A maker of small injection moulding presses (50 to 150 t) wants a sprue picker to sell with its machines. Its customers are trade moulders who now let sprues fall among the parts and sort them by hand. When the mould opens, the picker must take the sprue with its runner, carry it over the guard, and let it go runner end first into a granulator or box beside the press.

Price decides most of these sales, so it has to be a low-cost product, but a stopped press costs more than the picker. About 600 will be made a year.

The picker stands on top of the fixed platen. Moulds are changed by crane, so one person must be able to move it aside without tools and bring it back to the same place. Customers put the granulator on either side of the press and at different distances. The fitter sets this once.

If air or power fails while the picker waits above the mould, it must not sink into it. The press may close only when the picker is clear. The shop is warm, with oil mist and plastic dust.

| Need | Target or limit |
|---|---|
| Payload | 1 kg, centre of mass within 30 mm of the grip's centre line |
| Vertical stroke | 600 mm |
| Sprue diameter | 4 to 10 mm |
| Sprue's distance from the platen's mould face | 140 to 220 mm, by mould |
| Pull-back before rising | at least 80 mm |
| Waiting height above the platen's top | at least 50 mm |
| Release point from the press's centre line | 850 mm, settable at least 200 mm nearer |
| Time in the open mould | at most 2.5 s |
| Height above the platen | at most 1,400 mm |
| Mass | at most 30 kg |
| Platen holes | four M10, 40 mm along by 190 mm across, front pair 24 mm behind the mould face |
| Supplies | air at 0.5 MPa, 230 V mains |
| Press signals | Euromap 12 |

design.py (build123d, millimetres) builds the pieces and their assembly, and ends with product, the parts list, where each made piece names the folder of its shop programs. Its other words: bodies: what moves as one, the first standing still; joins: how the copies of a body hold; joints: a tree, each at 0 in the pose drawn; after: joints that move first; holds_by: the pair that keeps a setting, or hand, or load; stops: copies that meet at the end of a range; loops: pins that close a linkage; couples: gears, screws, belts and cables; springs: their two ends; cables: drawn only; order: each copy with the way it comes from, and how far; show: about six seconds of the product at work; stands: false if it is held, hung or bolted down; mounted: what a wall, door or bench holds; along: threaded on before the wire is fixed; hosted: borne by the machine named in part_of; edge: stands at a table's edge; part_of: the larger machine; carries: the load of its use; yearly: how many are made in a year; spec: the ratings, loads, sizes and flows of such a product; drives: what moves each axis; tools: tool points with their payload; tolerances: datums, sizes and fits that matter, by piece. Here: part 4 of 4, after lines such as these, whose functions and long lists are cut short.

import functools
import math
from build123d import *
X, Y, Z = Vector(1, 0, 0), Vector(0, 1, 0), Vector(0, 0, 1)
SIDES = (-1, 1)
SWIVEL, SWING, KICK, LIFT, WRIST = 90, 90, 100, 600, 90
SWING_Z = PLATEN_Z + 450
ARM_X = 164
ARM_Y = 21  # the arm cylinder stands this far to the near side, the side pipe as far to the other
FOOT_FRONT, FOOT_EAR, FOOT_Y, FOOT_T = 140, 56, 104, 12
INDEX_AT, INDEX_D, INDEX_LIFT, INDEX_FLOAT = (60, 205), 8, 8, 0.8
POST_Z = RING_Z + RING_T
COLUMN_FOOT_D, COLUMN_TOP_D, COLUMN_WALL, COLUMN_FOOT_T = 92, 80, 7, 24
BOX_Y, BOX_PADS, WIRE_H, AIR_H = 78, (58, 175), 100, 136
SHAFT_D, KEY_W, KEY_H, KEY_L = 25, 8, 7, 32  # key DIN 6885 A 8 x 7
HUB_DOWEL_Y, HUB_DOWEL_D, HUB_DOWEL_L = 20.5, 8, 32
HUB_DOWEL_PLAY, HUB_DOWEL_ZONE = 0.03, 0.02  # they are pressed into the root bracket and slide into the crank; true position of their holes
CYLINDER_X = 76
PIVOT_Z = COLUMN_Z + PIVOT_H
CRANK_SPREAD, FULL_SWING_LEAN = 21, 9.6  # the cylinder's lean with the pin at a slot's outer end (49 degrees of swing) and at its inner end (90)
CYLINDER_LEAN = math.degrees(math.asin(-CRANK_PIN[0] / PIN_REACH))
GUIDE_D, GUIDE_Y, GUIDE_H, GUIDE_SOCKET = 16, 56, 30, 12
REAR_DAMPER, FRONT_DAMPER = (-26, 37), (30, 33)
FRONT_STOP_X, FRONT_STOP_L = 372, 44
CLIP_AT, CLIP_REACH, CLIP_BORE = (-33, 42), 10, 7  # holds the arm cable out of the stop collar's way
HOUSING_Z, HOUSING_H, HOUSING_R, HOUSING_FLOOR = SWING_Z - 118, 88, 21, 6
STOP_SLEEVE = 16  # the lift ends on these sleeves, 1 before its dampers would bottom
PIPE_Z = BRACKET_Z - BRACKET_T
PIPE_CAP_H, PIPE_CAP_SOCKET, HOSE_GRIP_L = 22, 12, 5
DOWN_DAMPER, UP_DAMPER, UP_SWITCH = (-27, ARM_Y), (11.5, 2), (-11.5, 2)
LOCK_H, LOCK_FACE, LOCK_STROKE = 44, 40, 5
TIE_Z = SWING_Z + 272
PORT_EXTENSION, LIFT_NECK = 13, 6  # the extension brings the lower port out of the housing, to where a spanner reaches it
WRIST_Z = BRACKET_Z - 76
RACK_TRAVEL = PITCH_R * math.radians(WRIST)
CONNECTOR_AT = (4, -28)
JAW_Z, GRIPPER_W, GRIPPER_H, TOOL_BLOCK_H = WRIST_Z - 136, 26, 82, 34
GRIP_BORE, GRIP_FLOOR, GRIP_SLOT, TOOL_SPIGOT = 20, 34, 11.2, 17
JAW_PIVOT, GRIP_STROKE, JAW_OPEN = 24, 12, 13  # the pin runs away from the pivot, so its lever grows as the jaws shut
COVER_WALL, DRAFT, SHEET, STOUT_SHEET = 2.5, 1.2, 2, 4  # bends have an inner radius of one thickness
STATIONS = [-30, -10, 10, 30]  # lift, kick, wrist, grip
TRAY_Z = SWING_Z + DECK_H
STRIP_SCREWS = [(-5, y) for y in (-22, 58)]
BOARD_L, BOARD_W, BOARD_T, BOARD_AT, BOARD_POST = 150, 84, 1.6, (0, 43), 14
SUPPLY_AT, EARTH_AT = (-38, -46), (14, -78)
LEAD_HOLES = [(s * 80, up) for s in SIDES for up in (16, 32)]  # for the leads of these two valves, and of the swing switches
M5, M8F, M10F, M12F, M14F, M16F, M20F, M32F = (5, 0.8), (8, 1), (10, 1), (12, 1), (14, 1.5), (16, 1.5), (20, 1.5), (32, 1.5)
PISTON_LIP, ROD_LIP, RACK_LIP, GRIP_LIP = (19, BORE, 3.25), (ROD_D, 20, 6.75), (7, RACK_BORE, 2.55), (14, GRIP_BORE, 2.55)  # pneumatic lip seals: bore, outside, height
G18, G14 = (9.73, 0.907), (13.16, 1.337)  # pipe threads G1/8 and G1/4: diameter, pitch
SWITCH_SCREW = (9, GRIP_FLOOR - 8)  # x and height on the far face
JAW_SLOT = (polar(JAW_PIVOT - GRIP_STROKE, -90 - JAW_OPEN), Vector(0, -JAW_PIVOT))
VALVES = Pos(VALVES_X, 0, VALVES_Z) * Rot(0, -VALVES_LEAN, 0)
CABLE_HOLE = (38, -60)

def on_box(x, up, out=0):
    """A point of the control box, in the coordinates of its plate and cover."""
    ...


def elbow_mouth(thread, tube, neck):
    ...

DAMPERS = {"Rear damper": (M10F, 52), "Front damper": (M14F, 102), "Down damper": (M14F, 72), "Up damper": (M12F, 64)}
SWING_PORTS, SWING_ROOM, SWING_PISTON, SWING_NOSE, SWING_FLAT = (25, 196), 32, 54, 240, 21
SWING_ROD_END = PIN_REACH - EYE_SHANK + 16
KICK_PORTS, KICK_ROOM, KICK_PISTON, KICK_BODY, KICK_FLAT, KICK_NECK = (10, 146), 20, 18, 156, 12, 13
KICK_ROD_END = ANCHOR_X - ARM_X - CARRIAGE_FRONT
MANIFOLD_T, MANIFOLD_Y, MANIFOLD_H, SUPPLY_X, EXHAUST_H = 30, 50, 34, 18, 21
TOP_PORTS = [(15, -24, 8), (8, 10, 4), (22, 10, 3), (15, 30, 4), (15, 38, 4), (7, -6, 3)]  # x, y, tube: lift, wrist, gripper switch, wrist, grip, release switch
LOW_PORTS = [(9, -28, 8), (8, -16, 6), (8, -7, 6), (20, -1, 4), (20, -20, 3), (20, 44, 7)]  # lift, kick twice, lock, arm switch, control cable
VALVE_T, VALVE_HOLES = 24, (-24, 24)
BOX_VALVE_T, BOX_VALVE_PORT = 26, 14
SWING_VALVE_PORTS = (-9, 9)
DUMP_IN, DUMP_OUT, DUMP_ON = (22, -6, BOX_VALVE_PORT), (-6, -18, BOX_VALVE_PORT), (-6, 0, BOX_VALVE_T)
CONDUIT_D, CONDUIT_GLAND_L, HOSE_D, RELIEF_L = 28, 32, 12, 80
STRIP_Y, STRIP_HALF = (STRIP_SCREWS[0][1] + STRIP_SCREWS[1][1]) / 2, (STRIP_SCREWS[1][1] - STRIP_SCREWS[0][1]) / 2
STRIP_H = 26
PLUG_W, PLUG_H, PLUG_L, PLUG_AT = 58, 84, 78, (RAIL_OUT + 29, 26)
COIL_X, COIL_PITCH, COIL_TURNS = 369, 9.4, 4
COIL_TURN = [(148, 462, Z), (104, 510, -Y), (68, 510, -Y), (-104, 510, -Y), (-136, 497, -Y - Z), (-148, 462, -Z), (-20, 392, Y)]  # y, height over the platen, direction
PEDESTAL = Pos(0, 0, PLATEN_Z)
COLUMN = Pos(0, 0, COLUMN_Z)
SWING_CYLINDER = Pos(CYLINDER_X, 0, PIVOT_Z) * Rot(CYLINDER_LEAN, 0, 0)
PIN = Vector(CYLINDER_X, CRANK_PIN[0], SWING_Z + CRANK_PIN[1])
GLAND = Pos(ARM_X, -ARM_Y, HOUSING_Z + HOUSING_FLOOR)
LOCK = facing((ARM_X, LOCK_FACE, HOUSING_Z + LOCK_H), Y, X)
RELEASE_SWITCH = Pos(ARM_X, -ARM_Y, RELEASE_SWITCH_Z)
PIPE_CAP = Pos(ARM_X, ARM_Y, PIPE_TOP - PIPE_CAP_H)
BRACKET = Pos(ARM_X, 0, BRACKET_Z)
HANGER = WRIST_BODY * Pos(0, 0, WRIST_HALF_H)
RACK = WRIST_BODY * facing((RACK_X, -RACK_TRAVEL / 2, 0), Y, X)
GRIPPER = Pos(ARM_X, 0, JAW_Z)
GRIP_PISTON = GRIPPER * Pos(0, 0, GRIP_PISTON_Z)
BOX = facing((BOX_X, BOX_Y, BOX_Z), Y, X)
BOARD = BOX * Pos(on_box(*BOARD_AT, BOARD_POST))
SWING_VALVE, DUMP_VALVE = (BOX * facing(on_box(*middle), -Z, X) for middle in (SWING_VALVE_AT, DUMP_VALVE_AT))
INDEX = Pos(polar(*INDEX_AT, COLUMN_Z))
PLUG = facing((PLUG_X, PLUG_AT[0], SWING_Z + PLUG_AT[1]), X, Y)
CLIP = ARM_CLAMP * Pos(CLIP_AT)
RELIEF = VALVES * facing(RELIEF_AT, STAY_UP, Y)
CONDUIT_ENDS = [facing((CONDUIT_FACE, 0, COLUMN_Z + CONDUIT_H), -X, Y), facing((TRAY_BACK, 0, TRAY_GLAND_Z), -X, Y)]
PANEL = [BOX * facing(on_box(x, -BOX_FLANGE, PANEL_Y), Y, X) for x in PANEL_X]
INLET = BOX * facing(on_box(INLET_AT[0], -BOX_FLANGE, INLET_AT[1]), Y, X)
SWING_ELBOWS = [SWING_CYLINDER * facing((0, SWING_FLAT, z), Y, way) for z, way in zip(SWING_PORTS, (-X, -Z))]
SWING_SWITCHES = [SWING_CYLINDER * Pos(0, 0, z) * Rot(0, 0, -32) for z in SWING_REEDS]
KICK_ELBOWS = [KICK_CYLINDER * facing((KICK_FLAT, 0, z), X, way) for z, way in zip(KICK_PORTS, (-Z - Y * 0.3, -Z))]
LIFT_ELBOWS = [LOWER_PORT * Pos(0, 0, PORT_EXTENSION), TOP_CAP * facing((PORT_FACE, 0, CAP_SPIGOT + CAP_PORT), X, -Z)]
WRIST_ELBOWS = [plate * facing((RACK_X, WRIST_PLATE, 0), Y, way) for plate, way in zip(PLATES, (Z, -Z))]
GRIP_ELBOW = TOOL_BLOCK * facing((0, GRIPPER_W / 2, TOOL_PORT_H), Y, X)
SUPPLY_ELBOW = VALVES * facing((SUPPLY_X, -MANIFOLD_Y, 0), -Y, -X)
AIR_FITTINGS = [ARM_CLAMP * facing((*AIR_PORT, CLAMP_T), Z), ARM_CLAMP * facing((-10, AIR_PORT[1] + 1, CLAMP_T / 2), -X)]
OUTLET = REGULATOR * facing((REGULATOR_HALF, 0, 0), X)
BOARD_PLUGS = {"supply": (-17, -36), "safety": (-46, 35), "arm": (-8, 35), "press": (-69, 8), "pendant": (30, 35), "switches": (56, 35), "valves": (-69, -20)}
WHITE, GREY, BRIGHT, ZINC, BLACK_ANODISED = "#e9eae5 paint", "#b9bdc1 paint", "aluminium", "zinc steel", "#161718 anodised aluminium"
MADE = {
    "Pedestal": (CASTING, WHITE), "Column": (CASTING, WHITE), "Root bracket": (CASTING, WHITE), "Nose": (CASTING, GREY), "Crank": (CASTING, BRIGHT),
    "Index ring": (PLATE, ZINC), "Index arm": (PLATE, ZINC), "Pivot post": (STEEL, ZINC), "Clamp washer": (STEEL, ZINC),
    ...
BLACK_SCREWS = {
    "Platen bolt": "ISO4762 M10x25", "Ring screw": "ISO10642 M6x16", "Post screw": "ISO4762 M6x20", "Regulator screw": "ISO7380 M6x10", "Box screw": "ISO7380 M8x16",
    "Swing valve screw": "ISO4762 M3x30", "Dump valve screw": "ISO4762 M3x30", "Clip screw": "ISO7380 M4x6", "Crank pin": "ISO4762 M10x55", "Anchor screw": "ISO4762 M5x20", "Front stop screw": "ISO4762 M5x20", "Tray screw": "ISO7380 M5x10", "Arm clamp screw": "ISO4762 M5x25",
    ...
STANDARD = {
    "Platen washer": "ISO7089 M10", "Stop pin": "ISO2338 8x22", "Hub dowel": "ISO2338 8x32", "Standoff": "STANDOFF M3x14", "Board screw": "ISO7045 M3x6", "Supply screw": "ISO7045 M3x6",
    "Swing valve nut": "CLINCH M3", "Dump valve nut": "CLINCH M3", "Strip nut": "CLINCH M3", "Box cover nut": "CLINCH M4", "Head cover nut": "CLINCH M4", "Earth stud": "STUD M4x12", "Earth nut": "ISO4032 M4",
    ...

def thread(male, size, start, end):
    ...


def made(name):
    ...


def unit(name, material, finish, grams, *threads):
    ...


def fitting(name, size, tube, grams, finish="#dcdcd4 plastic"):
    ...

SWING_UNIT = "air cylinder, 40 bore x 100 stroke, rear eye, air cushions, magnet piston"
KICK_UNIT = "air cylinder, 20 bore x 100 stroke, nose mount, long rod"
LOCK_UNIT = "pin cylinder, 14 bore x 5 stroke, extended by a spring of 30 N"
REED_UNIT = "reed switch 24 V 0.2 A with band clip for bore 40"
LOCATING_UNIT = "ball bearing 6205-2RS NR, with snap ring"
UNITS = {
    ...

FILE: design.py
    "Swing speed controller": fitting("speed controller G1/8 for tube 6, with button to release trapped air", G18, 6, 16, "#2c2d2b plastic"),
    "Grip elbow": fitting("push-in elbow M5 for tube 4", M5, 4, 4),
    "Kick speed controller": fitting("speed controller G1/8 for tube 6, long neck", G18, 6, 22),
    "Lift speed controller": fitting("speed controller G1/8 for tube 8, with button to release trapped air", G18, 8, 19),
    "Wrist speed controller": fitting("speed controller M5 for tube 4", M5, 4, 6),
    "Silencer": unit("silencer G1/4", "PP", "#e4e2d8 plastic", 12, thread(True, G14, 0, -8)),
    "Power supply": unit("power supply 100 to 240 V in, 24 V 1.2 A 29 W out, fused", "steel", "aluminium", 150, *[thread(False, 3, (s * 27.5, 0, 0), (s * 27.5, 0, 6)) for s in SIDES]),
    "Dump valve": unit("3/2 soft-start and dump valve, normally shut, 24 V 0.1 A, with two outlets and silencer", "aluminium", "#cfd0c8 plastic", 140),
    "Swing valve": unit("5/3 solenoid valve, closed centre, 24 V 0.1 A, with silenced exhausts", "aluminium", "#cfd0c8 plastic", 110),
    "Manifold": unit("valve manifold, 4 stations, plug-in, G1/4, with a supply tap and 3 switch inputs", "aluminium", "aluminium", 400, *[thread(False, G14, (SUPPLY_X, -MANIFOLD_Y, z), (SUPPLY_X, 9 - MANIFOLD_Y, z)) for z in (-EXHAUST_H, 0, EXHAUST_H)],
                     *[thread(False, 3, (MANIFOLD_T, y, z), (MANIFOLD_T - 7.5, y, z)) for y in STATIONS for z in VALVE_HOLES]),
    "Valve": unit("5/3 plug-in solenoid valve, closed centre, with supply check, 24 V 0.1 A", "aluminium", "#cfd0c8 plastic", 95),
    "Vented valve": unit("5/3 plug-in solenoid valve, exhaust centre, 24 V 0.1 A", "aluminium", "#cfd0c8 plastic", 95),
    "Pendant socket": unit("panel socket M16, 12 pins, keyed", "brass", "chrome", 14, thread(True, M16F, 0, -10)),
    "Gland nut": unit("gland lock nut M16x1.5", "PA6", "#9a9da0 plastic", 1.5, thread(False, M16F, 0, 4)),
    "Conduit gland": unit("conduit gland M32x1.5 for conduit 28", "PA6", "#1d1f21 plastic", 24, thread(True, M32F, 0, -11)),
    "Conduit nut": unit("gland lock nut M32x1.5", "PA6", "#1d1f21 plastic", 4, thread(False, M32F, 0, 6)),
    "Strain relief": unit("cable gland M20x1.5 for 6 to 12, with ribbed bend guard", "PA6", "#a6a9ab plastic", 18, thread(True, M20F, 0, -9)),
    "Strain relief nut": unit("gland lock nut M20x1.5", "PA6", "#9a9da0 plastic", 2, thread(False, M20F, 0, 5)),
    "Hose sleeve": unit("gland sleeve for hose 12, 16 across, 5 long, NBR", "rubber", "black rubber", 0.4),
    "Cable grommet": unit("grommet 7 x 12 for 4 mm sheet", "rubber", "black rubber", 0.7),
    "Grommet": unit("grommet 3 x 6 for 2 mm sheet", "rubber", "black rubber", 0.3),
    "Terminal strip": unit("terminal strip, 14 ways, 6 A, with clamp for two cables", "PA6", "#3a3c3e plastic", 60),
    "Swing cylinder": unit(SWING_UNIT, "stainless steel", "stainless steel", 700, *[thread(False, G18, (0, SWING_FLAT, z), (0, SWING_FLAT - 7, z)) for z in SWING_PORTS]),
    "Swing rod": unit(SWING_UNIT, "steel", "chrome", 330, thread(True, M14F, SWING_ROD_END, SWING_ROD_END - 25)),
    "Swing switch": unit(REED_UNIT, "PBT", "#2c2d2b plastic", 2),
    "Switch band": {**unit(REED_UNIT, "stainless steel", "stainless steel", 6), "flexible": True},
    "Kick cylinder": unit(KICK_UNIT, "stainless steel", "stainless steel", 170, thread(True, M20F, 0, -13), *[thread(False, G18, (KICK_FLAT, 0, z), (KICK_FLAT - 7, 0, z)) for z in KICK_PORTS]),
    "Kick rod": unit(KICK_UNIT, "steel", "chrome", 110, thread(True, 8, KICK_ROD_END, KICK_ROD_END + 18)),
    "Lock cylinder": unit(LOCK_UNIT, "brass", "#55564f paint", 45, thread(True, M12F, 0, -9)),
    "Lock pin": unit(LOCK_UNIT, "steel", "steel", 12),
    "Key": unit("parallel key DIN 6885 A 8x7x32", "steel", "steel", 13),
    "Locating bearing outer": unit(LOCATING_UNIT, "steel", "steel", 85),
    "Locating bearing inner": unit(LOCATING_UNIT, "steel", "steel", 48),
    "Shaft nut": unit("self-locking ring nut M20x1.5", "steel", ZINC, 30, thread(False, M20F, 0, 9.6)),
    "Pin washer": unit("wedge lock washer pair M10, 10.7x21x2.5", "steel", ZINC, 4.5),
    "Earth washer": unit("serrated lock washer DIN 6798 A 4.3", "steel", ZINC, 0.2),
    "Piston screw seal": unit("bonded seal M6, 11 across, NBR", "steel", ZINC, 0.4),
    "Drive pin": unit("hardened dowel pin ISO 8734 3x10", "steel", "steel", 0.6),
    "Shim": unit("support washer 25x33x2", "steel", "steel", 6),
    "Ball bushing": unit("linear ball bushing LM16UU", "steel", "steel", 69),
    "Pipe bush": unit("sintered bronze bush 16x20x20", "bronze", "bronze", 16),
    "Rod bush": unit("sintered bronze bush 12x16x14", "bronze", "bronze", 8),
    "Rod seal": unit("self-retaining pneumatic rod seal with wiper 12x20, NBR, for unlubricated air", "rubber", "black rubber", 1),
    **{name: unit(f"pneumatic piston lip seal {outside}x{bore}x{high}, NBR, for unlubricated air", "rubber", "black rubber", round(0.0007 * (outside**2 - bore**2) * high, 1))
       for name, (bore, outside, high) in {"Piston seal": PISTON_LIP, "Rack seal": RACK_LIP, "Gripper piston seal": GRIP_LIP}.items()},
    "Kick cylinder screw": unit("set screw M5x8 with brass tip", "steel", "blackened steel", 0.9, thread(True, 5, 0, -8)),
    "Barrel screw": unit("dog-point set screw ISO 4028 M6x8", "steel", "blackened steel", 1.1, thread(True, 6, 0, -5)),
    "Down stop sleeve": unit("stop collar for shock absorber M14x1.5, 16 long", "steel", "blackened steel", 20, thread(False, M14F, 0, STOP_SLEEVE)),
    "Up stop sleeve": unit("stop collar for shock absorber M12x1, 16 long", "steel", "blackened steel", 17, thread(False, M12F, 0, STOP_SLEEVE)),
    "Port extension": unit("hexagon extension G1/8, male and female", "nickel-plated brass", "chrome", 13, thread(True, G18, 0, -6), thread(False, G18, PORT_EXTENSION, PORT_EXTENSION - 8)),
    "Magnet": unit("ring magnet 18x9x3, ferrite Y30, magnetised along its axis", "ferrite", "#3a3c3e paint", 2.8),
    "Wear ring": {**unit("split piston wear ring 25x22x8", "PTFE", "#4b4038 plastic", 2), "flexible": True},
    "Cable tie": {**unit("cable tie 3.6 x 140", "PA6", "#eeeeea plastic", 0.6), "flexible": True},
    "Arm switch": unit("inductive proximity switch M8, non-flush, 24 V 0.2 A PNP, range 4 mm on all metals", "brass", "chrome", 14, thread(True, M8F, 0.5, 40)),
    "Grip switch": unit("solid-state cylinder switch 24 V PNP, on at 3 mT, hysteresis 0.3 mm, slotted screw mount", "PBT", "black plastic", 4),
    "Gripper tie": {**unit("cable tie 2.5 x 140", "PA6", "#eeeeea plastic", 0.4), "flexible": True},
    "Gripper connector": unit("3-pin connector pair with holder", "PA6", "#8b8d88 plastic", 9),
    **{name: unit(f"hydraulic shock absorber M{size[0]}x{size[1]}, {length} long", "steel", "chrome", round(0.0048 * size[0] ** 2 * length), thread(True, size, -5, -length)) for name, (size, length) in DAMPERS.items()},
}
COPIES = {
    "Platen washer": 4, "Platen bolt": 4, "Ring screw": 3, "Post screw": 6, "Standoff": 4, "Board screw": 4, "Box cover screw": 4, "Box cover nut": 4, "Head cover nut": 4, "Gland nut": 3, "Root screw": 6, "Nose screw": 6, "Tray screw": 4, "Head cover screw": 4,
    "Ball bushing": 4, "Bushing screw": 4, "Grommet": 4, "Plug tie": 2, "Manifold screw": 4, "Valve": 2, "Vented valve": 2, "Valve screw": 8, "Carriage cover screw": 3, "Hanger screw": 4, "Plate screw": 8,
    "Bearing cap screw": 3, "Housing screw": 3, "Dump valve screw": 2, "Dump valve nut": 2, "Hank tie": 2,
    **dict.fromkeys(("Hub dowel, Regulator screw, Box screw, Supply screw, Swing valve screw, Swing valve nut, Conduit gland, Swing speed controller, Swing switch, Switch band, Eye bearing outer, Eye bearing inner, "
                     "Rail, Guide rod, Guide rod screw, Anchor screw, Front stop screw, Strip screw, Strip nut, Kick speed controller, Arm clamp screw, Supply fitting, Bracket screw, Silencer, Pipe bush, Barrel seal, Cap screw, "
                     "Lift speed controller, Piston seal, Tongue screw, Wrist bearing outer, Wrist bearing inner, Plate seal, Wrist plate, Wrist speed controller, Rack seal, Tool screw, Gripper screw, Jaw").split(", "), 2),
}


def copies(names):
    """Every copy of the pieces in a list with commas; a name with a number is that one copy."""
    return [copy for name in names.split(", ") for copy in ([name] if name[-1].isdigit() or name[0] == "@" else [f"{name}-{k + 1}" for k in range(COPIES.get(name, 1))])]


def put(names, way=None, travel=None, **more):
    return {"put": copies(names), **({"from": list(way), "travel": travel} if way else {}), **more}


def group(name, *steps):
    return {"group": name, "steps": list(steps)}


def joined(kind, names, host):
    return [[copy, host, kind] for copy in copies(names)]


def point(place, *at):
    return list((place * Pos(*at)).position)


def heading(place, way):
    return (place * Pos(way)).position - place.position


def line(d, finish, *stops):
    """Each stop: body, point, direction."""
    return {"d": d, "finish": finish, "through": [[body, [round(v, 2) for v in at], [round(v, 3) for v in Vector(way).normalized()]] for body, at, way in stops]}


def at(body, place, spot, way):
    return body, point(place, spot), heading(place, Vector(way))


def into_elbow(body, place, size, tube, neck):
    return at(body, place, elbow_mouth(size, tube, neck), -X)


ROD_WAY, VALVE_FRONT = heading(SWING_CYLINDER, Z), heading(VALVES, X)
ROD_SIDE, LEAST_SWING, FULL_SWING = heading(SWING_CYLINDER, Y), CYLINDER_LEAN - CRANK_SPREAD, CYLINDER_LEAN - FULL_SWING_LEAN


def via(body, *stops):
    """Free points of a line's way; their heights are over the platen."""
    return [at(body, PEDESTAL, spot, way) for spot, way in stops]


def inside(stops, across, up):
    """The same way, for one of the lines in a hose that lies in a plane y = const."""
    return [(body, Vector(spot) + Y * across + Y.cross(Vector(way)).normalized() * up, way) for body, spot, way in stops]


def port(index, top):
    x, y, _ = (TOP_PORTS if top else LOW_PORTS)[index]
    return at("carriage", VALVES, (x, y, MANIFOLD_H if top else -MANIFOLD_H), Z if top else -Z)


def up_the_hose(index, across, up, swerve=0):
    """From a port on top of the manifold, over the valves, and through hose and side pipe."""
    x, y, _ = TOP_PORTS[index]
    return [port(index, True), at("carriage", VALVES, (x + 14, y + swerve, MANIFOLD_H + 13), (1, swerve / 6, -0.1)), *inside(THROUGH_HOSE, across, up)]


def back(*stops):
    return [(body, spot, -Vector(way)) for body, spot, way in stops[::-1]]


def in_box(*stops):
    """Free points in the control box: across, up and out from the middle of its plate."""
    return [("column", point(BOX, on_box(*spot)), way) for spot, way in stops]


def to_earth(side):
    return at("column", BOX, on_box(EARTH_AT[0], EARTH_AT[1] + side, 12), -Z)


def board_plug(name, across=0, down=0):
    return at("column", BOARD, (BOARD_PLUGS[name][0] + across, BOARD_PLUGS[name][1] + down, BOARD_T + 8), -Z)


def from_press_cable(x, y):
    return at("column", PANEL[0], (x, y, -8), -Z)


def from_inlet(x, y):
    return at("column", INLET, (x, y, -10), -Z)


def to_supply(y):
    return at("column", BOX, on_box(SUPPLY_AT[0] + 33, SUPPLY_AT[1] + y, SHEET + 16), -Z)


def switch_tab(side, way):
    return at("column", PANEL[1], (side * 3.5, 0, -17), way)


TUBE, BLACK, BLUE = "#d9dcd6 plastic", "black rubber", "#2f6fd0 plastic"
CONDUIT = [at("column", CONDUIT_ENDS[0], (0, 0, CONDUIT_GLAND_L), Z), *via("column", ((-176, 0, 387), (-0.25, 0, 1))), at("frame", CONDUIT_ENDS[1], (0, 0, CONDUIT_GLAND_L), -Z)]
THROUGH_CONDUIT = [at("column", CONDUIT_ENDS[0], (0, 0, -18), Z), *CONDUIT, at("frame", CONDUIT_ENDS[1], (0, 0, -12), -Z)]
HOSE = [at("carriage", RELIEF, (0, 0, RELIEF_L), Z), *via("carriage", ((347, 36, 782), (0.78, 0, 0.62)), ((498, 33, 901), (0.72, 0, 0.69)), ((539, 31, 988), (0, 0, 1)), ((361, 26, 1207), (-0.91, 0, 0.41))), at("arm", PIPE_CAP, (0, 0, PIPE_CAP_H), -Z)]
THROUGH_HOSE = [at("carriage", RELIEF, (0, 0, -9), Z), *HOSE, ("arm", (ARM_X, ARM_Y, PIPE_Z), -Z)]
COIL = [((COIL_X - COIL_PITCH * (turn + k / len(COIL_TURN)), y, z), way) for turn in range(COIL_TURNS) for k, (y, z, way) in enumerate(COIL_TURN)] + [((333, 148, 440), (-0.1, 0.3, 1))]
STRIP_TOP = TRAY_Z + SHEET + STRIP_H

# Supplies
#   Mains, 100 to 240 V, 0.5 A: mains inlet, mains switch in the live core, fused power supply; earth to its own stud in the box plate.
#   24 V, 1.2 A from the power supply to the board (fuse 1.25 A). It carries 0.9 A at most: six of the eleven solenoids of 0.1 A, six relays, five switches.
#   24 V of the solenoids: through a contact of each of the two stop relays.
#   5 V, 40 mA from the board's regulator: the controller.
#   Air, 0.5 MPa from the filter-regulator: dump valve, then to the swing valve, and through column and conduit to the manifold and the lock cylinder.
# Stop, in two channels and without the controller
#   The pendant's stop button (pendant socket), the press's stop and the press's guard (press cable) lie in series with the coil of each force-guided stop relay.
#   When one opens, all solenoids drop: the dump valve shuts the supply and vents it, and every valve goes to its centre, so no stroke starts or runs on.
#   Swing, lift and grip keep their air and stand; kick and wrist are vented; the lock pin falls in if the arm is up. The buttons of the speed controllers free swing and lift.
#   Air comes back only by the start key, and rises slowly. Two more contacts of the pendant's button go out to the press's stop circuit. The pendant is a separate unit
# Outputs, each from a transistor on the board
#   Dump valve, swing out and swing in: by their leads to the box. Lift, kick, wrist and grip, two coils each: manifold, by the arm cable.
#   Cycle start and ejector enable: relay contacts, by the press cable.
#   Mould area free: contacts of two force-guided relays in series, by the press cable. Their coils have current only from the arm-up or the swung-out switch.
# Inputs, by dividers on the board; those from relay contacts have a load resistor as well
#   Swing switches: their leads. Arm switch, grip switch and release switch: manifold, arm cable. Mould open, automatic and ejector forward: press cable. The break contacts of both relay pairs.
# The loops under the head cover are long enough for the kick with the anchor set 130 forward.
CABLES = [
    # Air
    line(8, BLACK, at("column", OUTLET, (0, 0, 19), Z), *via("column", ((49.5, -47, 238), Y), ((49.5, 32, 242), Y), ((18, 64, 248), -X)), at("column", DUMP_VALVE, DUMP_IN, -X)),
    line(8, BLACK, at("column", DUMP_VALVE, DUMP_OUT, -Y), at("column", SWING_VALVE, (0, 9, BOX_VALVE_PORT), -Y)),
    line(8, BLACK, at("column", DUMP_VALVE, DUMP_ON, Z), at("column", COLUMN, (-COLUMN_FOOT_D / 2, 0, AIR_H), X), at("column", COLUMN, (-35, 0, AIR_H), X), *via("column", ((-8, -6, 264), Z)), *inside(THROUGH_CONDUIT, -5, 0),
         *via("frame", ((0, -4, 556), (1, 0.1, 0)), ((74, 39, 550), X), ((99, 14, 547), -Y), ((74, -11, 545), -X), ((18, -11, 544), -X), ((-7, -36, 542), -Y), ((18, -61, 538), (1, 0, -0.15)), ((70, -59, 528), (1, 0, -0.25))),
         at("carriage", AIR_FITTINGS[1], (0, 0, 19), -Z)),
    line(8, BLACK, at("carriage", AIR_FITTINGS[0], (0, 0, 19), Z), *via("carriage", ((166, -68, 574), (0, -0.45, 1))), into_elbow("carriage", SUPPLY_ELBOW, G14, 8, 20)),
    line(6, BLACK, at("column", SWING_VALVE, (SWING_VALVE_PORTS[0], -9, BOX_VALVE_PORT), -Y), *via("column", ((-45, 58, 134), X), ((6, 58, 134), X)), into_elbow("swing barrel", SWING_ELBOWS[0], G18, 6, 2.5)),
    line(6, BLACK, at("column", SWING_VALVE, (SWING_VALVE_PORTS[1], -9, BOX_VALVE_PORT), -Y), *via("column", ((-30, 68, 136), X), ((15, 68, 136), X), ((60, 45, 185), (0.3, -0.6, 0.75))), into_elbow("swing barrel", SWING_ELBOWS[1], G18, 6, 2.5)),
    line(8, BLACK, port(0, True), ("carriage", (ARM_X + 20.3, -ARM_Y, TIE_Z), Z), into_elbow("carriage", LIFT_ELBOWS[1], G18, 8, LIFT_NECK)),
    line(8, BLACK, port(0, False), *via("carriage", ((201, -27, 505), -Z), ((201, -27, 462), -Z)), into_elbow("carriage", LIFT_ELBOWS[0], G18, 8, LIFT_NECK)),
    line(6, BLACK, port(1, False), *via("carriage", ((203, -16, 505), -Z), ((203, -16, 468), -Z), ((232, -16, 441), X)), into_elbow("carriage", KICK_ELBOWS[1], G18, 6, KICK_NECK)),
    line(6, BLACK, port(2, False), *via("carriage", ((203, -7, 505), -Z), ((203, -7, 469), -Z)), into_elbow("carriage", KICK_ELBOWS[0], G18, 6, KICK_NECK)),
    line(4, TUBE, port(3, False), *via("carriage", ((203, 2, 520), (-0.1, 0.3, -1)), ((203, 18, 470), (0, 0.3, -1)), ((202, 42, 398), -Z)), at("carriage", LOCK, (17, 0, 4.8), -X)),
    line(4, TUBE, *up_the_hose(3, 2.3, 2.3, 2), into_elbow("arm", WRIST_ELBOWS[0], M5, 4, 3)),
    line(4, TUBE, *up_the_hose(1, -2.3, -2.3, 6), *via("arm", ((182, 11, 284), (0.8, -0.6, 0)), ((194, -22, 284), -Y)), into_elbow("arm", WRIST_ELBOWS[1], M5, 4, 3)),
    line(4, BLACK, *up_the_hose(4, 2.3, -2.3, 3), *via("arm", ((184, 25, 276), (1, 0, -0.2)), ((207, 30, 245), -Z), ((206, 26, 203), (-0.25, -0.15, -1))), into_elbow("hand", GRIP_ELBOW, M5, 4, 3)),
    line(CONDUIT_D, BLACK, *CONDUIT),
    line(HOSE_D, BLACK, *HOSE),
    # Press cable and the wiring of the box
    line(9, "#45484b rubber", at("column", PANEL[0], (0, 0, 25), Z), *via("column", ((-112, 15, 12), -Y), ((-112, -69, 92), Z), ((-142, 8, 188), (-0.3, 0.95, 0)), ((-130, 166, 250), (0.8, 0.3, 0.5)), ((20, 166, 300), X)),
         *via("frame", ((330, 60, 392), (0.7, 0.7, 0)), *COIL), at("frame", PLUG, (0, 0, PLUG_L), -Z)),
    line(2, "#7a4a2a plastic", from_inlet(-3, -2), *in_box(((19, -62, 36), -X)), switch_tab(1, Z)),
    line(2, "#7a4a2a plastic", switch_tab(-1, -Z), to_supply(-6)),
    line(2, BLUE, from_inlet(3, -2), *in_box(((20, -47, 33), -X)), to_supply(1)),
    line(2, "#b9c832 plastic", from_inlet(0, 3), *in_box(((25, -74, 21), -X)), to_earth(1)),
    line(2, "#b9c832 plastic", *back(to_earth(-1)), *in_box(((5, -69, 32), (-0.7, 0, 0.7))), to_supply(-14)),
    line(2, "#c0281e plastic", *back(to_supply(12)), *in_box(((-21, 20, 52), (-0.1, 0, 1))), board_plug("supply", -1.25)),
    line(2, BLACK, *back(to_supply(20)), *in_box(((-18, 22, 48), (-0.1, 0, 1))), board_plug("supply", 1.25)),
    line(3, "#6d7073 plastic", from_press_cable(-0.5, -2.5), *in_box(((-41, -20, 54), Z)), board_plug("safety")),
    line(3, "#6d7073 plastic", from_press_cable(-3, -0.5), *in_box(((-56, -20, 50), (-0.25, 0, 1))), board_plug("press")),
    line(4, "#6d7073 plastic", at("column", PANEL[2], (0, 0, -10), -Z), *in_box(((30, -12, 61), Z)), board_plug("pendant")),
    *[line(2.5, BLACK, at("column", place, spot, Z), at("column", BOX, on_box(*hole_at, -26), Z), at("column", BOX, on_box(*hole_at, 32), Z), board_plug("valves", 0, shift))
      for place, spot, hole_at, shift in zip((SWING_VALVE, DUMP_VALVE), ((-36, 0, BOX_VALVE_T + 2), (-14, 32, BOX_VALVE_T - 2)), LEAD_HOLES[:2], (3, -3))],
    *[line(2.5, BLACK, at("swing barrel", place, (0, 25, -7 * s), -s * Z), *via("column", ((74, 42, 236 + 16 * s), (-0.5, 1, 0.2))), at("column", BOX, on_box(*hole_at, -3), Z), at("column", BOX, on_box(*hole_at, 28), Z), board_plug("switches", -2.5 * s))
      for place, s, hole_at in zip(SWING_SWITCHES, SIDES, LEAD_HOLES[2:])],
    # Arm cable, and the leads of the arm's switches
    line(7, "#6d7073 plastic", *back(board_plug("arm")), *in_box(((18, -3, 51), (0.92, 0, -0.38))), *via("column", ((4, 100, 203), -Y), ((4, 40, 203), -Y), ((0, 8, 250), Z)), *inside(THROUGH_CONDUIT, 5, 0),
         ("frame", (STRIP_SCREWS[0][0] - 11, STRIP_Y, STRIP_TOP - 4), X)),
    line(7, "#6d7073 plastic", ("frame", (0.5, STRIP_Y, STRIP_TOP), Z), *via("frame", ((10, -14, 576), (0.2, -1, 0)), ((46, -58, 572), X), ((80, -24, 570), Y), ((47, 6, 574), -X), ((14, 34, 574), Y), ((46, 61, 558), (1, 0, -0.6))),
         *[at("carriage", CLIP, (x, CLIP_REACH, CLIP_BORE / 2 + 1), X) for x in (-12, 8)], *[at("carriage", VALVES, (x, *CABLE_HOLE), X) for x in (-STOUT_SHEET, -1.5)], *back(port(5, False))),
    line(3, BLACK, at("carriage", BRACKET, (*UP_SWITCH, 47), Z), *via("carriage", ((ARM_X + UP_SWITCH[0], UP_SWITCH[1], 424), Z), ((176, 3, 444), X), ((196, -2, 468), Z), ((196, -2, 505), Z), ((201, -22, 545), (0.3, -0.2, 1))), *back(port(4, False))),
    line(3, BLACK, port(5, True), at("carriage", RELEASE_SWITCH, (0, 22, -14), Z)),
    line(3, BLACK, *up_the_hose(2, -2.3, 2.3, 4), *via("arm", ((180, 16, 278), (1, -0.4, -0.15)), ((191, -12, 273), -Y)), at("arm", HANGER, (CONNECTOR_AT[0] + 11, CONNECTOR_AT[1] - 3, 15), -X)),
    line(3, BLACK, at("arm", HANGER, (CONNECTOR_AT[0] - 9, CONNECTOR_AT[1] - 10, 4), -Y), *via("arm", ((157, -51, 245), -Z), ((148.5, -12, 207), (0, 1, -0.4))), *via("hand", ((152, 15, 194), (0.6, 0.4, -0.6))),
         at("hand", GRIPPER, (0, GRIPPER_W / 2 + 2.5, SWITCH_SCREW[1] + 40), -Z)),
]

product = {
    "name": "Swing-arm sprue picker, 600 mm stroke",
    "yearly": 600,
    "part_of": "injection moulding machine",
    "stands": False,
    "mounted": copies("Pedestal, Platen bolt"),
    "edge": [1, 0, FOOT_FRONT + 2],
    "pieces": {
        **{name: made(name) for name in MADE},
        **{name: {"bought": size, "finish": "blackened steel"} for name, size in BLACK_SCREWS.items()},
        **{name: {"bought": size} for name, size in STANDARD.items()},
        **UNITS,
        "Guide housing": {**made("Guide housing"), "threads": [thread(False, M14F, (*DOWN_DAMPER, HOUSING_H), (*DOWN_DAMPER, HOUSING_H - 22)), thread(False, M12F, (*UP_DAMPER, 0), (*UP_DAMPER, 18))]},
        "Front stop": {**made("Front stop"), "threads": [thread(False, M14F, (FRONT_STOP_L, *FRONT_DAMPER), (FRONT_STOP_L - 20, *FRONT_DAMPER))]},
        "Platen bolt": {"bought": BLACK_SCREWS["Platen bolt"], "finish": "blackened steel", "hosted": True},
    },
    "bodies": {
        "base": copies("Pedestal, Platen washer, Platen bolt, Index ring, Ring screw"),
        "column": copies("Column, Pivot post, Stop pin, Post screw, Index arm, Index plunger, Clamp washer, Clamp lever, Swing bearing outer, Locating bearing outer, Bearing cap, Bearing cap screw, Cylinder pivot, "
                         "Regulator bracket, Regulator screw, Regulator, Regulator knob, Filter bowl, Regulator nut, Gauge, Gauge dial, Gauge hand, Air plug, Outlet fitting, Box plate, Box screw, Standoff, Control board, "
                         "Board screw, Power supply, Supply screw, Swing valve, Swing valve screw, Swing valve nut, Earth stud, Earth washer, Earth nut, Grommet, Dump valve, Dump valve screw, Dump valve nut, Cable gland, Mains switch, "
                         "Pendant socket, Mains inlet, Gland nut, Box cover, Box cover screw, Box cover nut, Conduit gland-1"),
        "knob": copies("Locking knob"),
        "swing barrel": copies("Swing cylinder, Swing speed controller, Switch band, Swing switch"),
        "swing rod": copies("Swing rod, Eye nut, Rod eye, Eye bearing outer"),
        "crank pin": copies("Crank pin, Eye bearing inner, Pin spacer, Pin washer, Pin nut"),
        "frame": copies("Root bracket, Swing shaft, Key, Crank, Hub dowel, Shim, Swing bearing inner, Locating bearing inner, Bearing spacer, Shaft nut, Rail, Root screw, Guide rod, Guide rod screw, Nose, "
                        "Nose screw, Kick anchor, Anchor screw, Rear damper, Rear damper nut, Kick rod, Kick rod nut, Front stop, Front stop screw, Front damper, Front damper nut, Head tray, Tray screw, Conduit gland-2, "
                        "Press plug, Plug tie, Hank tie, Conduit nut, Terminal strip, Strip screw, Strip nut, Head cover, Head cover screw, Head cover nut"),
        "carriage": copies("Carriage, Ball bushing, Bushing screw, Kick cylinder, Kick cylinder screw, Kick speed controller, Arm clamp, Arm clamp screw, Arm pinch screw, Supply fitting, Valve bracket, Bracket screw, Manifold, Manifold screw, Valve, Vented valve, Cable clip, Clip screw, "
                           "Valve screw, Silencer, Supply elbow, Strain relief, Strain relief nut, Cable grommet, Carriage cover, Carriage cover screw, Guide housing, Pipe bush, Gland, Rod bush, Rod seal, Barrel seal, Barrel, Barrel screw, Housing screw, Port extension, "
                           "Top cap, Cap screw, Cable tie, Release band, Release switch, Lift speed controller, Down damper, Down stop sleeve, Up damper, Up stop sleeve, Arm switch, Arm switch nut, Lock cylinder"),
        "lock pin": copies("Lock pin"),
        "arm": copies("Piston rod, Lift piston, Piston seal, Wear ring, Piston screw, Piston screw seal, Side pipe, Stop collar, Collar screw, Collar key, Pipe cap, Pipe cap screw, Hose sleeve, Wrist bracket, Rod screw, Pipe pinch screw, Wrist hanger, Tongue screw, "
                      "Hanger screw, Wrist body, Wrist bearing outer, Plate seal, Wrist plate, Plate screw, Wrist speed controller, Gripper connector, Connector screw"),
        "rack": copies("Rack piston, Rack seal"),
        "hand": copies("Pinion, Wrist bearing inner, Tool block, Tool clamp, Tool screw, Tool block seal, Grip elbow, Gripper body, Gripper screw, Jaw pivot, Gripper spring, Grip switch, Switch screw, Gripper tie"),
        "grip piston": copies("Gripper piston, Gripper piston seal, Magnet, Drive pin"),
        "far jaw": ["Jaw-1"],
        "near jaw": ["Jaw-2"],
    },
    # The cylinder's pivot, and the screws and set screws of frame, carriage, arm and hand, are set with thread locker, which isn't listed as a join
    "joins": [
        *joined("press", "Stop pin", "Pivot post-1"), *joined("press", "Hub dowel", "Root bracket-1"), *joined("snap", "Mains switch", "Box plate-1"),
        *joined("press", "Standoff, Earth stud, Swing valve nut, Dump valve nut, Box cover nut", "Box plate-1"), *joined("press", "Strip nut, Head cover nut", "Head tray-1"),
        *joined("clamp", "Switch band", "Swing cylinder-1"), *joined("clamp", "Release band", "Barrel-1"), *joined("press", "Eye bearing outer", "Rod eye-1"), *joined("clamp", "Guide rod", "Kick anchor-1"), *joined("clamp", "Front stop", "Guide rod-2"),
        *joined("clamp", "Barrel", "Arm clamp-1"), *joined("clamp", "Barrel, Gland", "Guide housing-1"), *joined("press", "Pipe bush", "Guide housing-1"), *joined("press", "Rod bush", "Gland-1"),
        *joined("clamp", "Stop collar, Wrist bracket", "Side pipe-1"), *joined("press", "Wrist bearing inner", "Pinion-1"), *joined("press", "Wrist bearing outer", "Wrist body-1"),
        *joined("press", "Jaw pivot", "Gripper body-1"),
        *joined("press", "Drive pin", "Gripper piston-1"), *joined("glue", "Magnet", "Gripper piston-1"), *joined("tie", "Cable tie", "Barrel-1"), *joined("tie", "Gripper tie", "Gripper body-1"),
        *joined("tie", "Plug tie", "Rail-1"), *joined("tie", "Plug tie", "Press plug-1"),
    ],

    # Swivel and swing angle are set with lever or nut slackened. Arm height, kick anchor, front stop and stop collar slide when their clamps are undone, and stand here as joins
    "joints": [
        {"name": "swivel", "type": "hinge", "on": "base", "moves": "column", "at": [0, 0, POST_Z], "axis": [0, 0, 1], "range": [0, SWIVEL], "after": {"index": INDEX_LIFT}, "holds_by": ["Clamp washer-1", "Pedestal-1"]},
        {"name": "index", "type": "slide", "on": "column", "moves": "knob", "at": point(INDEX, 0, 0, 0), "axis": [0, 0, 1], "range": [0, INDEX_LIFT], "holds_by": ["Locking knob-1", "Index plunger-1"]},
        {"name": "swing", "type": "hinge", "on": "column", "moves": "frame", "at": [0, 0, SWING_Z], "axis": [-1, 0, 0], "range": [0, SWING], "after": {"swing angle": FULL_SWING}},
        # With the pin moved to the far slot, and the cylinder turned over, the frame swings as far the other way; the range is that of the near slot
        {"name": "swing angle", "type": "hinge", "on": "frame", "moves": "crank pin", "at": [CYLINDER_X, 0, PIVOT_Z], "axis": [-1, 0, 0], "range": [LEAST_SWING, FULL_SWING],
         "after": {"swing": 0}, "holds_by": ["Pin washer-1", "Crank-1"]},
        {"name": "cylinder tilt", "type": "hinge", "on": "column", "moves": "swing barrel", "at": [CYLINDER_X, 0, PIVOT_Z], "axis": [-1, 0, 0]},
        {"name": "cylinder stroke", "type": "slide", "on": "swing barrel", "moves": "swing rod", "at": point(SWING_CYLINDER, 0, 0, SWING_NOSE), "axis": list(ROD_WAY)},
        {"name": "kick", "type": "slide", "on": "frame", "moves": "carriage", "at": [ARM_X, 0, SWING_Z + GUIDE_H], "axis": [1, 0, 0], "range": [0, KICK]},
        {"name": "lock", "type": "slide", "on": "carriage", "moves": "lock pin", "at": point(LOCK, 0, 0, 0), "axis": [0, 1, 0], "range": [0, LOCK_STROKE]},
        {"name": "lift", "type": "slide", "on": "carriage", "moves": "arm", "at": point(GLAND, 0, 0, 0), "axis": [0, 0, -1], "range": [0, LIFT], "after": {"lock": LOCK_STROKE}},
        {"name": "wrist", "type": "hinge", "on": "arm", "moves": "hand", "at": [ARM_X, 0, WRIST_Z], "axis": [0, 0, 1], "range": [0, WRIST]},
        {"name": "rack", "type": "slide", "on": "arm", "moves": "rack", "at": point(RACK, 0, 0, 0), "axis": [0, 1, 0], "range": [0, RACK_TRAVEL]},
        {"name": "grip", "type": "slide", "on": "hand", "moves": "grip piston", "at": point(GRIP_PISTON, 0, 0, 0), "axis": [0, 0, -1], "range": [0, GRIP_STROKE]},
        {"name": "far jaw", "type": "hinge", "on": "hand", "moves": "far jaw", "at": [ARM_X, 0, JAW_Z + JAW_PIVOT], "axis": [-1, 0, 0], "range": [0, JAW_OPEN]},
        {"name": "near jaw", "type": "hinge", "on": "hand", "moves": "near jaw", "at": [ARM_X, 0, JAW_Z + JAW_PIVOT], "axis": [1, 0, 0], "range": [0, JAW_OPEN]},
    ],
    "stops": [
        {"joint": "swivel", "at": 0, "between": ["Stop pin-1", "Index ring-1"]},
        {"joint": "swivel", "at": SWIVEL, "between": ["Stop pin-1", "Index ring-1"]},
        {"joint": "swing", "at": 0, "between": ["Swing rod-1", "Swing cylinder-1"]},
        {"joint": "swing", "at": SWING, "between": ["Swing rod-1", "Swing cylinder-1"]},
        *[{"joint": "swing angle", "at": end, "between": ["Crank pin-1", "Crank-1"]} for end in (LEAST_SWING, FULL_SWING)],
        {"joint": "kick", "at": 0, "between": ["Carriage-1", "Rear damper-1"]},
        {"joint": "kick", "at": KICK, "between": ["Carriage-1", "Front damper-1"]},
        {"joint": "lift", "at": 0, "between": ["Wrist bracket-1", "Up stop sleeve-1"]},
        {"joint": "lift", "at": LIFT, "between": ["Stop collar-1", "Down stop sleeve-1"]},
        {"joint": "rack", "at": 0, "between": ["Rack piston-1", "Wrist plate-2"]},
        {"joint": "rack", "at": RACK_TRAVEL, "between": ["Rack piston-1", "Wrist plate-1"]},
        {"joint": "grip", "at": 0, "between": ["Gripper piston-1", "Tool block-1"]},
    ],
    "loops": [
        {"between": ["swing rod", "crank pin"], "at": list(PIN), "axis": [1, 0, 0]},
        *[{"type": "slot", "between": [body, "grip piston"], "at": [ARM_X, 0, JAW_Z + GRIP_STROKE], "axis": [1, 0, 0], "along": list(heading(Rot(0, 0, turn) * Rot(JAW_OPEN, 0, 0), Vector(0, *tuple(JAW_SLOT[1] - JAW_SLOT[0])[:2]).normalized()))}
          for body, turn in (("far jaw", 0), ("near jaw", 180))],
    ],
    "couples": [{"follows": "wrist", "drive": "rack", "ratio": WRIST / RACK_TRAVEL, "between": ["Pinion-1", "Rack piston-1"]}],
    "springs": [{"copy": "Gripper spring-1", "from": ["hand", point(GRIPPER, 0, 0, GRIP_FLOOR)], "to": ["grip piston", point(GRIP_PISTON, 0, 0, 0)]}],
    # Rated at 0.5 MPa, for the weaker direction and the shortest lever, less any return spring; peak at 0.7 MPa.
    "drives": [
        {"joint": "swing", "by": ["Swing cylinder-1", "Swing rod-1"], "rated": 25, "peak": 35, "speed": 130},
        {"joint": "kick", "by": ["Kick cylinder-1", "Kick rod-1"], "rated": 132, "peak": 185, "speed": 400},
        {"joint": "lift", "by": ["Barrel-1", "Lift piston-1"], "rated": 189, "peak": 264, "speed": 1800},
        {"joint": "rack", "by": ["Wrist body-1", "Rack piston-1"], "rated": 56, "peak": 79, "speed": 47},
        {"joint": "grip", "by": ["Gripper body-1", "Gripper piston-1"], "rated": 115, "peak": 178, "speed": 150},
        {"joint": "lock", "by": ["Lock cylinder-1", "Lock pin-1"], "rated": 37, "peak": 64, "speed": 100},
    ],
    "tools": [{"on": "Gripper body-1", "at": [ARM_X, 0, JAW_Z - 32], "payload_kg": 1}],
    "carries": [{"on": ["Gripper body-1"], "newtons": 10}],
    # Each piece's dowel holes are finished in one set-up with its bore and its mating face
    "tolerances": {
        name: {"datums": [[0, 0, -SHAFT_D / 2 - 8], [way * 8, 0, -SHAFT_D / 2]], "features": [{"at": [way * 8, s * HUB_DOWEL_Y, 0], "position": HUB_DOWEL_ZONE} for s in SIDES]}
        for name, way in (("Root bracket", -1), ("Crank", 1))
    },
    "cables": CABLES,
    "order": [
        put("Pedestal"), put("Index ring", Z, 20), put("Ring screw", Z, 30), put("Platen washer", Z, 20), put("Platen bolt", Z, 50),
        group("column", put("Column"), group("post", put("Pivot post"), put("Stop pin", -Z, 25), put("Index arm", Z, 20)), put("@post", -Z, 30), put("Post screw", -Z, 60)),
        put("@column", Z, 50), put("Clamp washer", -Z, 50), put("Clamp lever", -Z, 90), put("Index plunger, Locking knob", Z, 30),
        group("frame", put("Swing shaft"), put("Key", Z, 20), put("Crank", -X, 180), group("root", put("Root bracket"), put("Hub dowel", X, 25)), put("@root", -X, 140), put("Shim", -X, 120),
              put("Swing bearing outer, Swing bearing inner", -X, 120), put("Bearing spacer", -X, 100), put("Rail", X, 20), put("Root screw", -X, 70)),
        put("@frame", X, 130), put("Locating bearing outer, Locating bearing inner", -X, 40), put("Bearing cap", -X, 30), put("Bearing cap screw", -X, 25), put("Shaft nut", -X, 20),
        group("swing cylinder", put("Swing cylinder, Swing rod"), put("Swing speed controller", ROD_SIDE, 20), put("Switch band", in_place="tied"), put("Swing switch", ROD_SIDE, 20), put("Eye nut", ROD_WAY, 40),
              group("eye", put("Rod eye"), put("Eye bearing outer-1, Eye bearing inner-1", -X, 30), put("Eye bearing outer-2, Eye bearing inner-2", -X, 20)), put("@eye", ROD_WAY, 30), put("Pin spacer", X, 10)),
        put("@swing cylinder", -Y, 120), put("Cylinder pivot", X, 70), put("Crank pin", -X, 65), put("Pin washer", X, 20), put("Pin nut", X, 20),
        put("Guide rod", X, 520),
        group("arm", put("Carriage"), put("Ball bushing-1, Ball bushing-2", -X, 45), put("Ball bushing-3, Ball bushing-4", X, 45), put("Bushing screw", Z, 15), put("Arm clamp", Z, 20), put("Arm clamp screw", Z, 40),
              group("arm cylinder", put("Guide housing"), put("Pipe bush-1", -Z, 30), put("Pipe bush-2", Z, 30),
                    group("gland", put("Gland"), put("Rod bush", -Z, 30), put("Barrel seal-1", Z, 15)), put("@gland", Z, 90), put("Barrel", Z, 50), put("Barrel screw", X, 20), put("Housing screw", -Y, 30),
                    put("Port extension", X, 20), put("Lift speed controller-1", X, 20), put("Down damper", Z, 65), put("Down stop sleeve", Z, 25), put("Up damper", -Z, 55), put("Up stop sleeve", -Z, 25),
                    put("Arm switch", -Z, 40), put("Arm switch nut", -Z, 20)),
              put("@arm cylinder", -Z, 620), put("Arm pinch screw", Y, 45), put("Cable clip", Z, 15), put("Clip screw", Z, 15),
              group("piston", put("Lift piston"), put("Wear ring", in_place="opened"), put("Piston seal-1", -Z, 15), put("Piston seal-2", Z, 15), put("Piston rod", -Z, 20), put("Piston screw seal", Z, 15), put("Piston screw", Z, 40)), put("@piston", Z, 760), put("Rod seal", -Z, 45),
              group("top cap", put("Top cap"), put("Barrel seal-2", -Z, 15)), put("@top cap", Z, 35), put("Cap screw-1", -Y, 20), put("Cap screw-2", Y, 20), put("Lift speed controller-2", X, 20), put("Cable tie", in_place="tied"), put("Release band", in_place="tied"), put("Release switch", Y, 20),
              put("Side pipe", Z, 240), put("Stop collar", Z, 120), put("Collar key", Y, 10), put("Collar screw", Y, 25), put("Hose sleeve", Z, 10), put("Pipe cap", Z, 25), put("Pipe cap screw", Y, 10), put("Lock cylinder, Lock pin", Y, 25),
              put("Wrist bracket", -Z, 30), put("Rod screw", -Z, 50), put("Pipe pinch screw", X, 35),
              put("Kick cylinder, Kick rod", X, 130), put("Kick cylinder screw", -Z, 15), put("Kick speed controller", -Z, 20), put("Kick rod nut", -X, 25),
              group("anchor", put("Kick anchor"), put("Rear damper", -X, 25), put("Rear damper nut", -X, 45)), put("@anchor", -X, 25)),
        put("@arm", X, 510), put("Anchor screw", Z, 30),
        group("front stop", put("Front stop"), put("Front damper", X, 90), put("Front damper nut", X, 25)), put("@front stop", X, 250), put("Front stop screw", Z, 30),
        put("Nose", X, 30), put("Nose screw", X, 50), put("Guide rod screw", Z, 25),
        group("wrist", put("Wrist body"), put("Wrist bearing outer-1, Wrist bearing inner-1", Z, 40),
              group("rack", put("Rack piston"), put("Rack seal-1", -Y, 12)), put("@rack", -Y, 60),
              put("Rack seal-2", Y, 25),  # the rack is pushed on until this groove is out, so that no seal passes the pinion's bore
              put("Pinion", Z, 60), put("Wrist bearing outer-2, Wrist bearing inner-2", Z, 15),
              put("Plate seal-1", Y, 10), put("Wrist plate-1", Y, 10), put("Plate screw-1, Plate screw-2, Plate screw-3, Plate screw-4", Y, 20), put("Wrist speed controller-1", Y, 15),
              put("Plate seal-2", -Y, 10), put("Wrist plate-2", -Y, 10), put("Plate screw-5, Plate screw-6, Plate screw-7, Plate screw-8", -Y, 20), put("Wrist speed controller-2", -Y, 15),
              put("Wrist hanger", Z, 15), put("Hanger screw", Z, 40), put("Gripper connector", Z, 15), put("Connector screw", Z, 30)),
        put("@wrist", -Z, 30), put("Tongue screw", X, 30),
        group("gripper", put("Gripper body"), put("Gripper spring", Z, 55),
              group("grip piston", put("Gripper piston"), put("Gripper piston seal", Z, 12), put("Magnet", Z, 10)), put("@grip piston", Z, 70), put("Jaw-1", Y, 35), put("Jaw-2", -Y, 35), put("Jaw pivot", X, 35), put("Drive pin", X, 25),
              group("tool block", put("Tool block"), put("Tool block seal", -Z, 12), put("Grip elbow", Y, 15)), put("@tool block", Z, 25), put("Gripper screw-1", -X, 15), put("Gripper screw-2", X, 15),
              put("Grip switch", Y, 10), put("Switch screw", Y, 20), put("Gripper tie", in_place="tied")),
        put("@gripper", -Z, 25), put("Tool clamp", X, 15), put("Tool screw", X, 25),
        put("Supply fitting-1", Z, 15), put("Supply fitting-2", -X, 12), put("Valve bracket", X, 60), put("Bracket screw", Z, 20), put("Cable grommet", -VALVE_FRONT, 10),
        put("Strain relief", heading(RELIEF, Z), 20), put("Strain relief nut", heading(RELIEF, -Z), 12),
        put("Manifold", VALVE_FRONT, 40), put("Manifold screw", VALVE_FRONT, 40), put("Valve, Vented valve", VALVE_FRONT, 20), put("Valve screw", VALVE_FRONT, 40), put("Supply elbow", -Y, 20), put("Silencer", -Y, 20),
        put("Carriage cover", VALVE_FRONT, 130), put("Carriage cover screw-1", -Y, 15), put("Carriage cover screw-2, Carriage cover screw-3", Y, 15),
        group("tray", put("Head tray"), put("Strip nut", -Z, 10), put("Head cover nut-1, Head cover nut-2", Y, 10), put("Head cover nut-3, Head cover nut-4", -Y, 10)),
        put("@tray", Z, 20), put("Tray screw", Z, 20), put("Terminal strip", Z, 20), put("Strip screw", Z, 25), put("Conduit gland", -X, 20), put("Conduit nut", X, 15),
        put("Head cover", Z, 100), put("Head cover screw-1, Head cover screw-2", -Y, 15), put("Head cover screw-3, Head cover screw-4", Y, 15),
        put("Regulator bracket", -Y, 20), put("Regulator screw", -Y, 20),
        group("regulator", put("Regulator, Regulator knob, Filter bowl"), put("Gauge, Gauge dial, Gauge hand", -Y, 20), put("Air plug", -X, 20), put("Outlet fitting", X, 20)), put("@regulator", -Z, 45), put("Regulator nut", Z, 40),
        group("box", put("Box plate"), put("Standoff, Earth stud", -Y, 20), put("Swing valve nut, Dump valve nut", Y, 10), put("Box cover nut-1, Box cover nut-2", -Z, 10), put("Box cover nut-3, Box cover nut-4", Z, 10),
              put("Mains switch", -Z, 25), put("Cable gland, Pendant socket, Mains inlet", -Z, 20), put("Gland nut", Z, 15), put("Earth washer", Y, 15), put("Earth nut", Y, 15), put("Grommet", Y, 10),
              put("Power supply", Y, 40), put("Supply screw", -Y, 15), put("Swing valve, Dump valve", -Y, 20), put("Swing valve screw, Dump valve screw", -Y, 40)),
        put("@box", Y, 20), put("Box screw", Y, 25), put("Control board", Y, 20), put("Board screw", Y, 15),
        put("Box cover", Y, 80), put("Box cover screw-1, Box cover screw-2", Z, 15), put("Box cover screw-3, Box cover screw-4", -Z, 15), put("Press plug", Y, 20), put("Plug tie, Hank tie", in_place="tied"),
    ],
    "show": [
        {"move": {"swing": 0, "swing angle": FULL_SWING, "lock": LOCK_STROKE}, "seconds": 0.5},
        {"move": {"lift": LIFT}, "seconds": 0.8},
        {"move": {"kick": KICK}, "seconds": 0.4},
        {"move": {"grip": 7}, "seconds": 0.2},
        {"move": {"kick": 0}, "seconds": 0.4},
        {"move": {"lift": 0}, "seconds": 0.8},
        {"move": {"swing": SWING, "swing angle": FULL_SWING, "rack": RACK_TRAVEL}, "seconds": 1},
        {"move": {"lift": LIFT}, "seconds": 0.7},
        {"move": {"grip": 0}, "seconds": 0.2},
        {"move": {"lift": 0}, "seconds": 0.7},
        {"move": {"swing": 0, "swing angle": FULL_SWING, "rack": 0}, "seconds": 1},
    ],
    "spec": {
        "grams": 27000,
        "volts": 230,
        "watts": 29,
        "loads": [{"in": copy, "bar": 7} for copy in ("Barrel-1", "Wrist body-1", "Gripper body-1")],
        "work": [{"drive": "rack", "by": "fluid", "out": "wrist", "travel": WRIST, "newtons": 300, "rated": 56}],
        "flows": [{"of": "air", "bar": 7, "in": point(AIR_FITTINGS[1], 0, 0, 15), "out": point(AIR_FITTINGS[0], 0, 0, 15), "bore": 4}],
    },
}
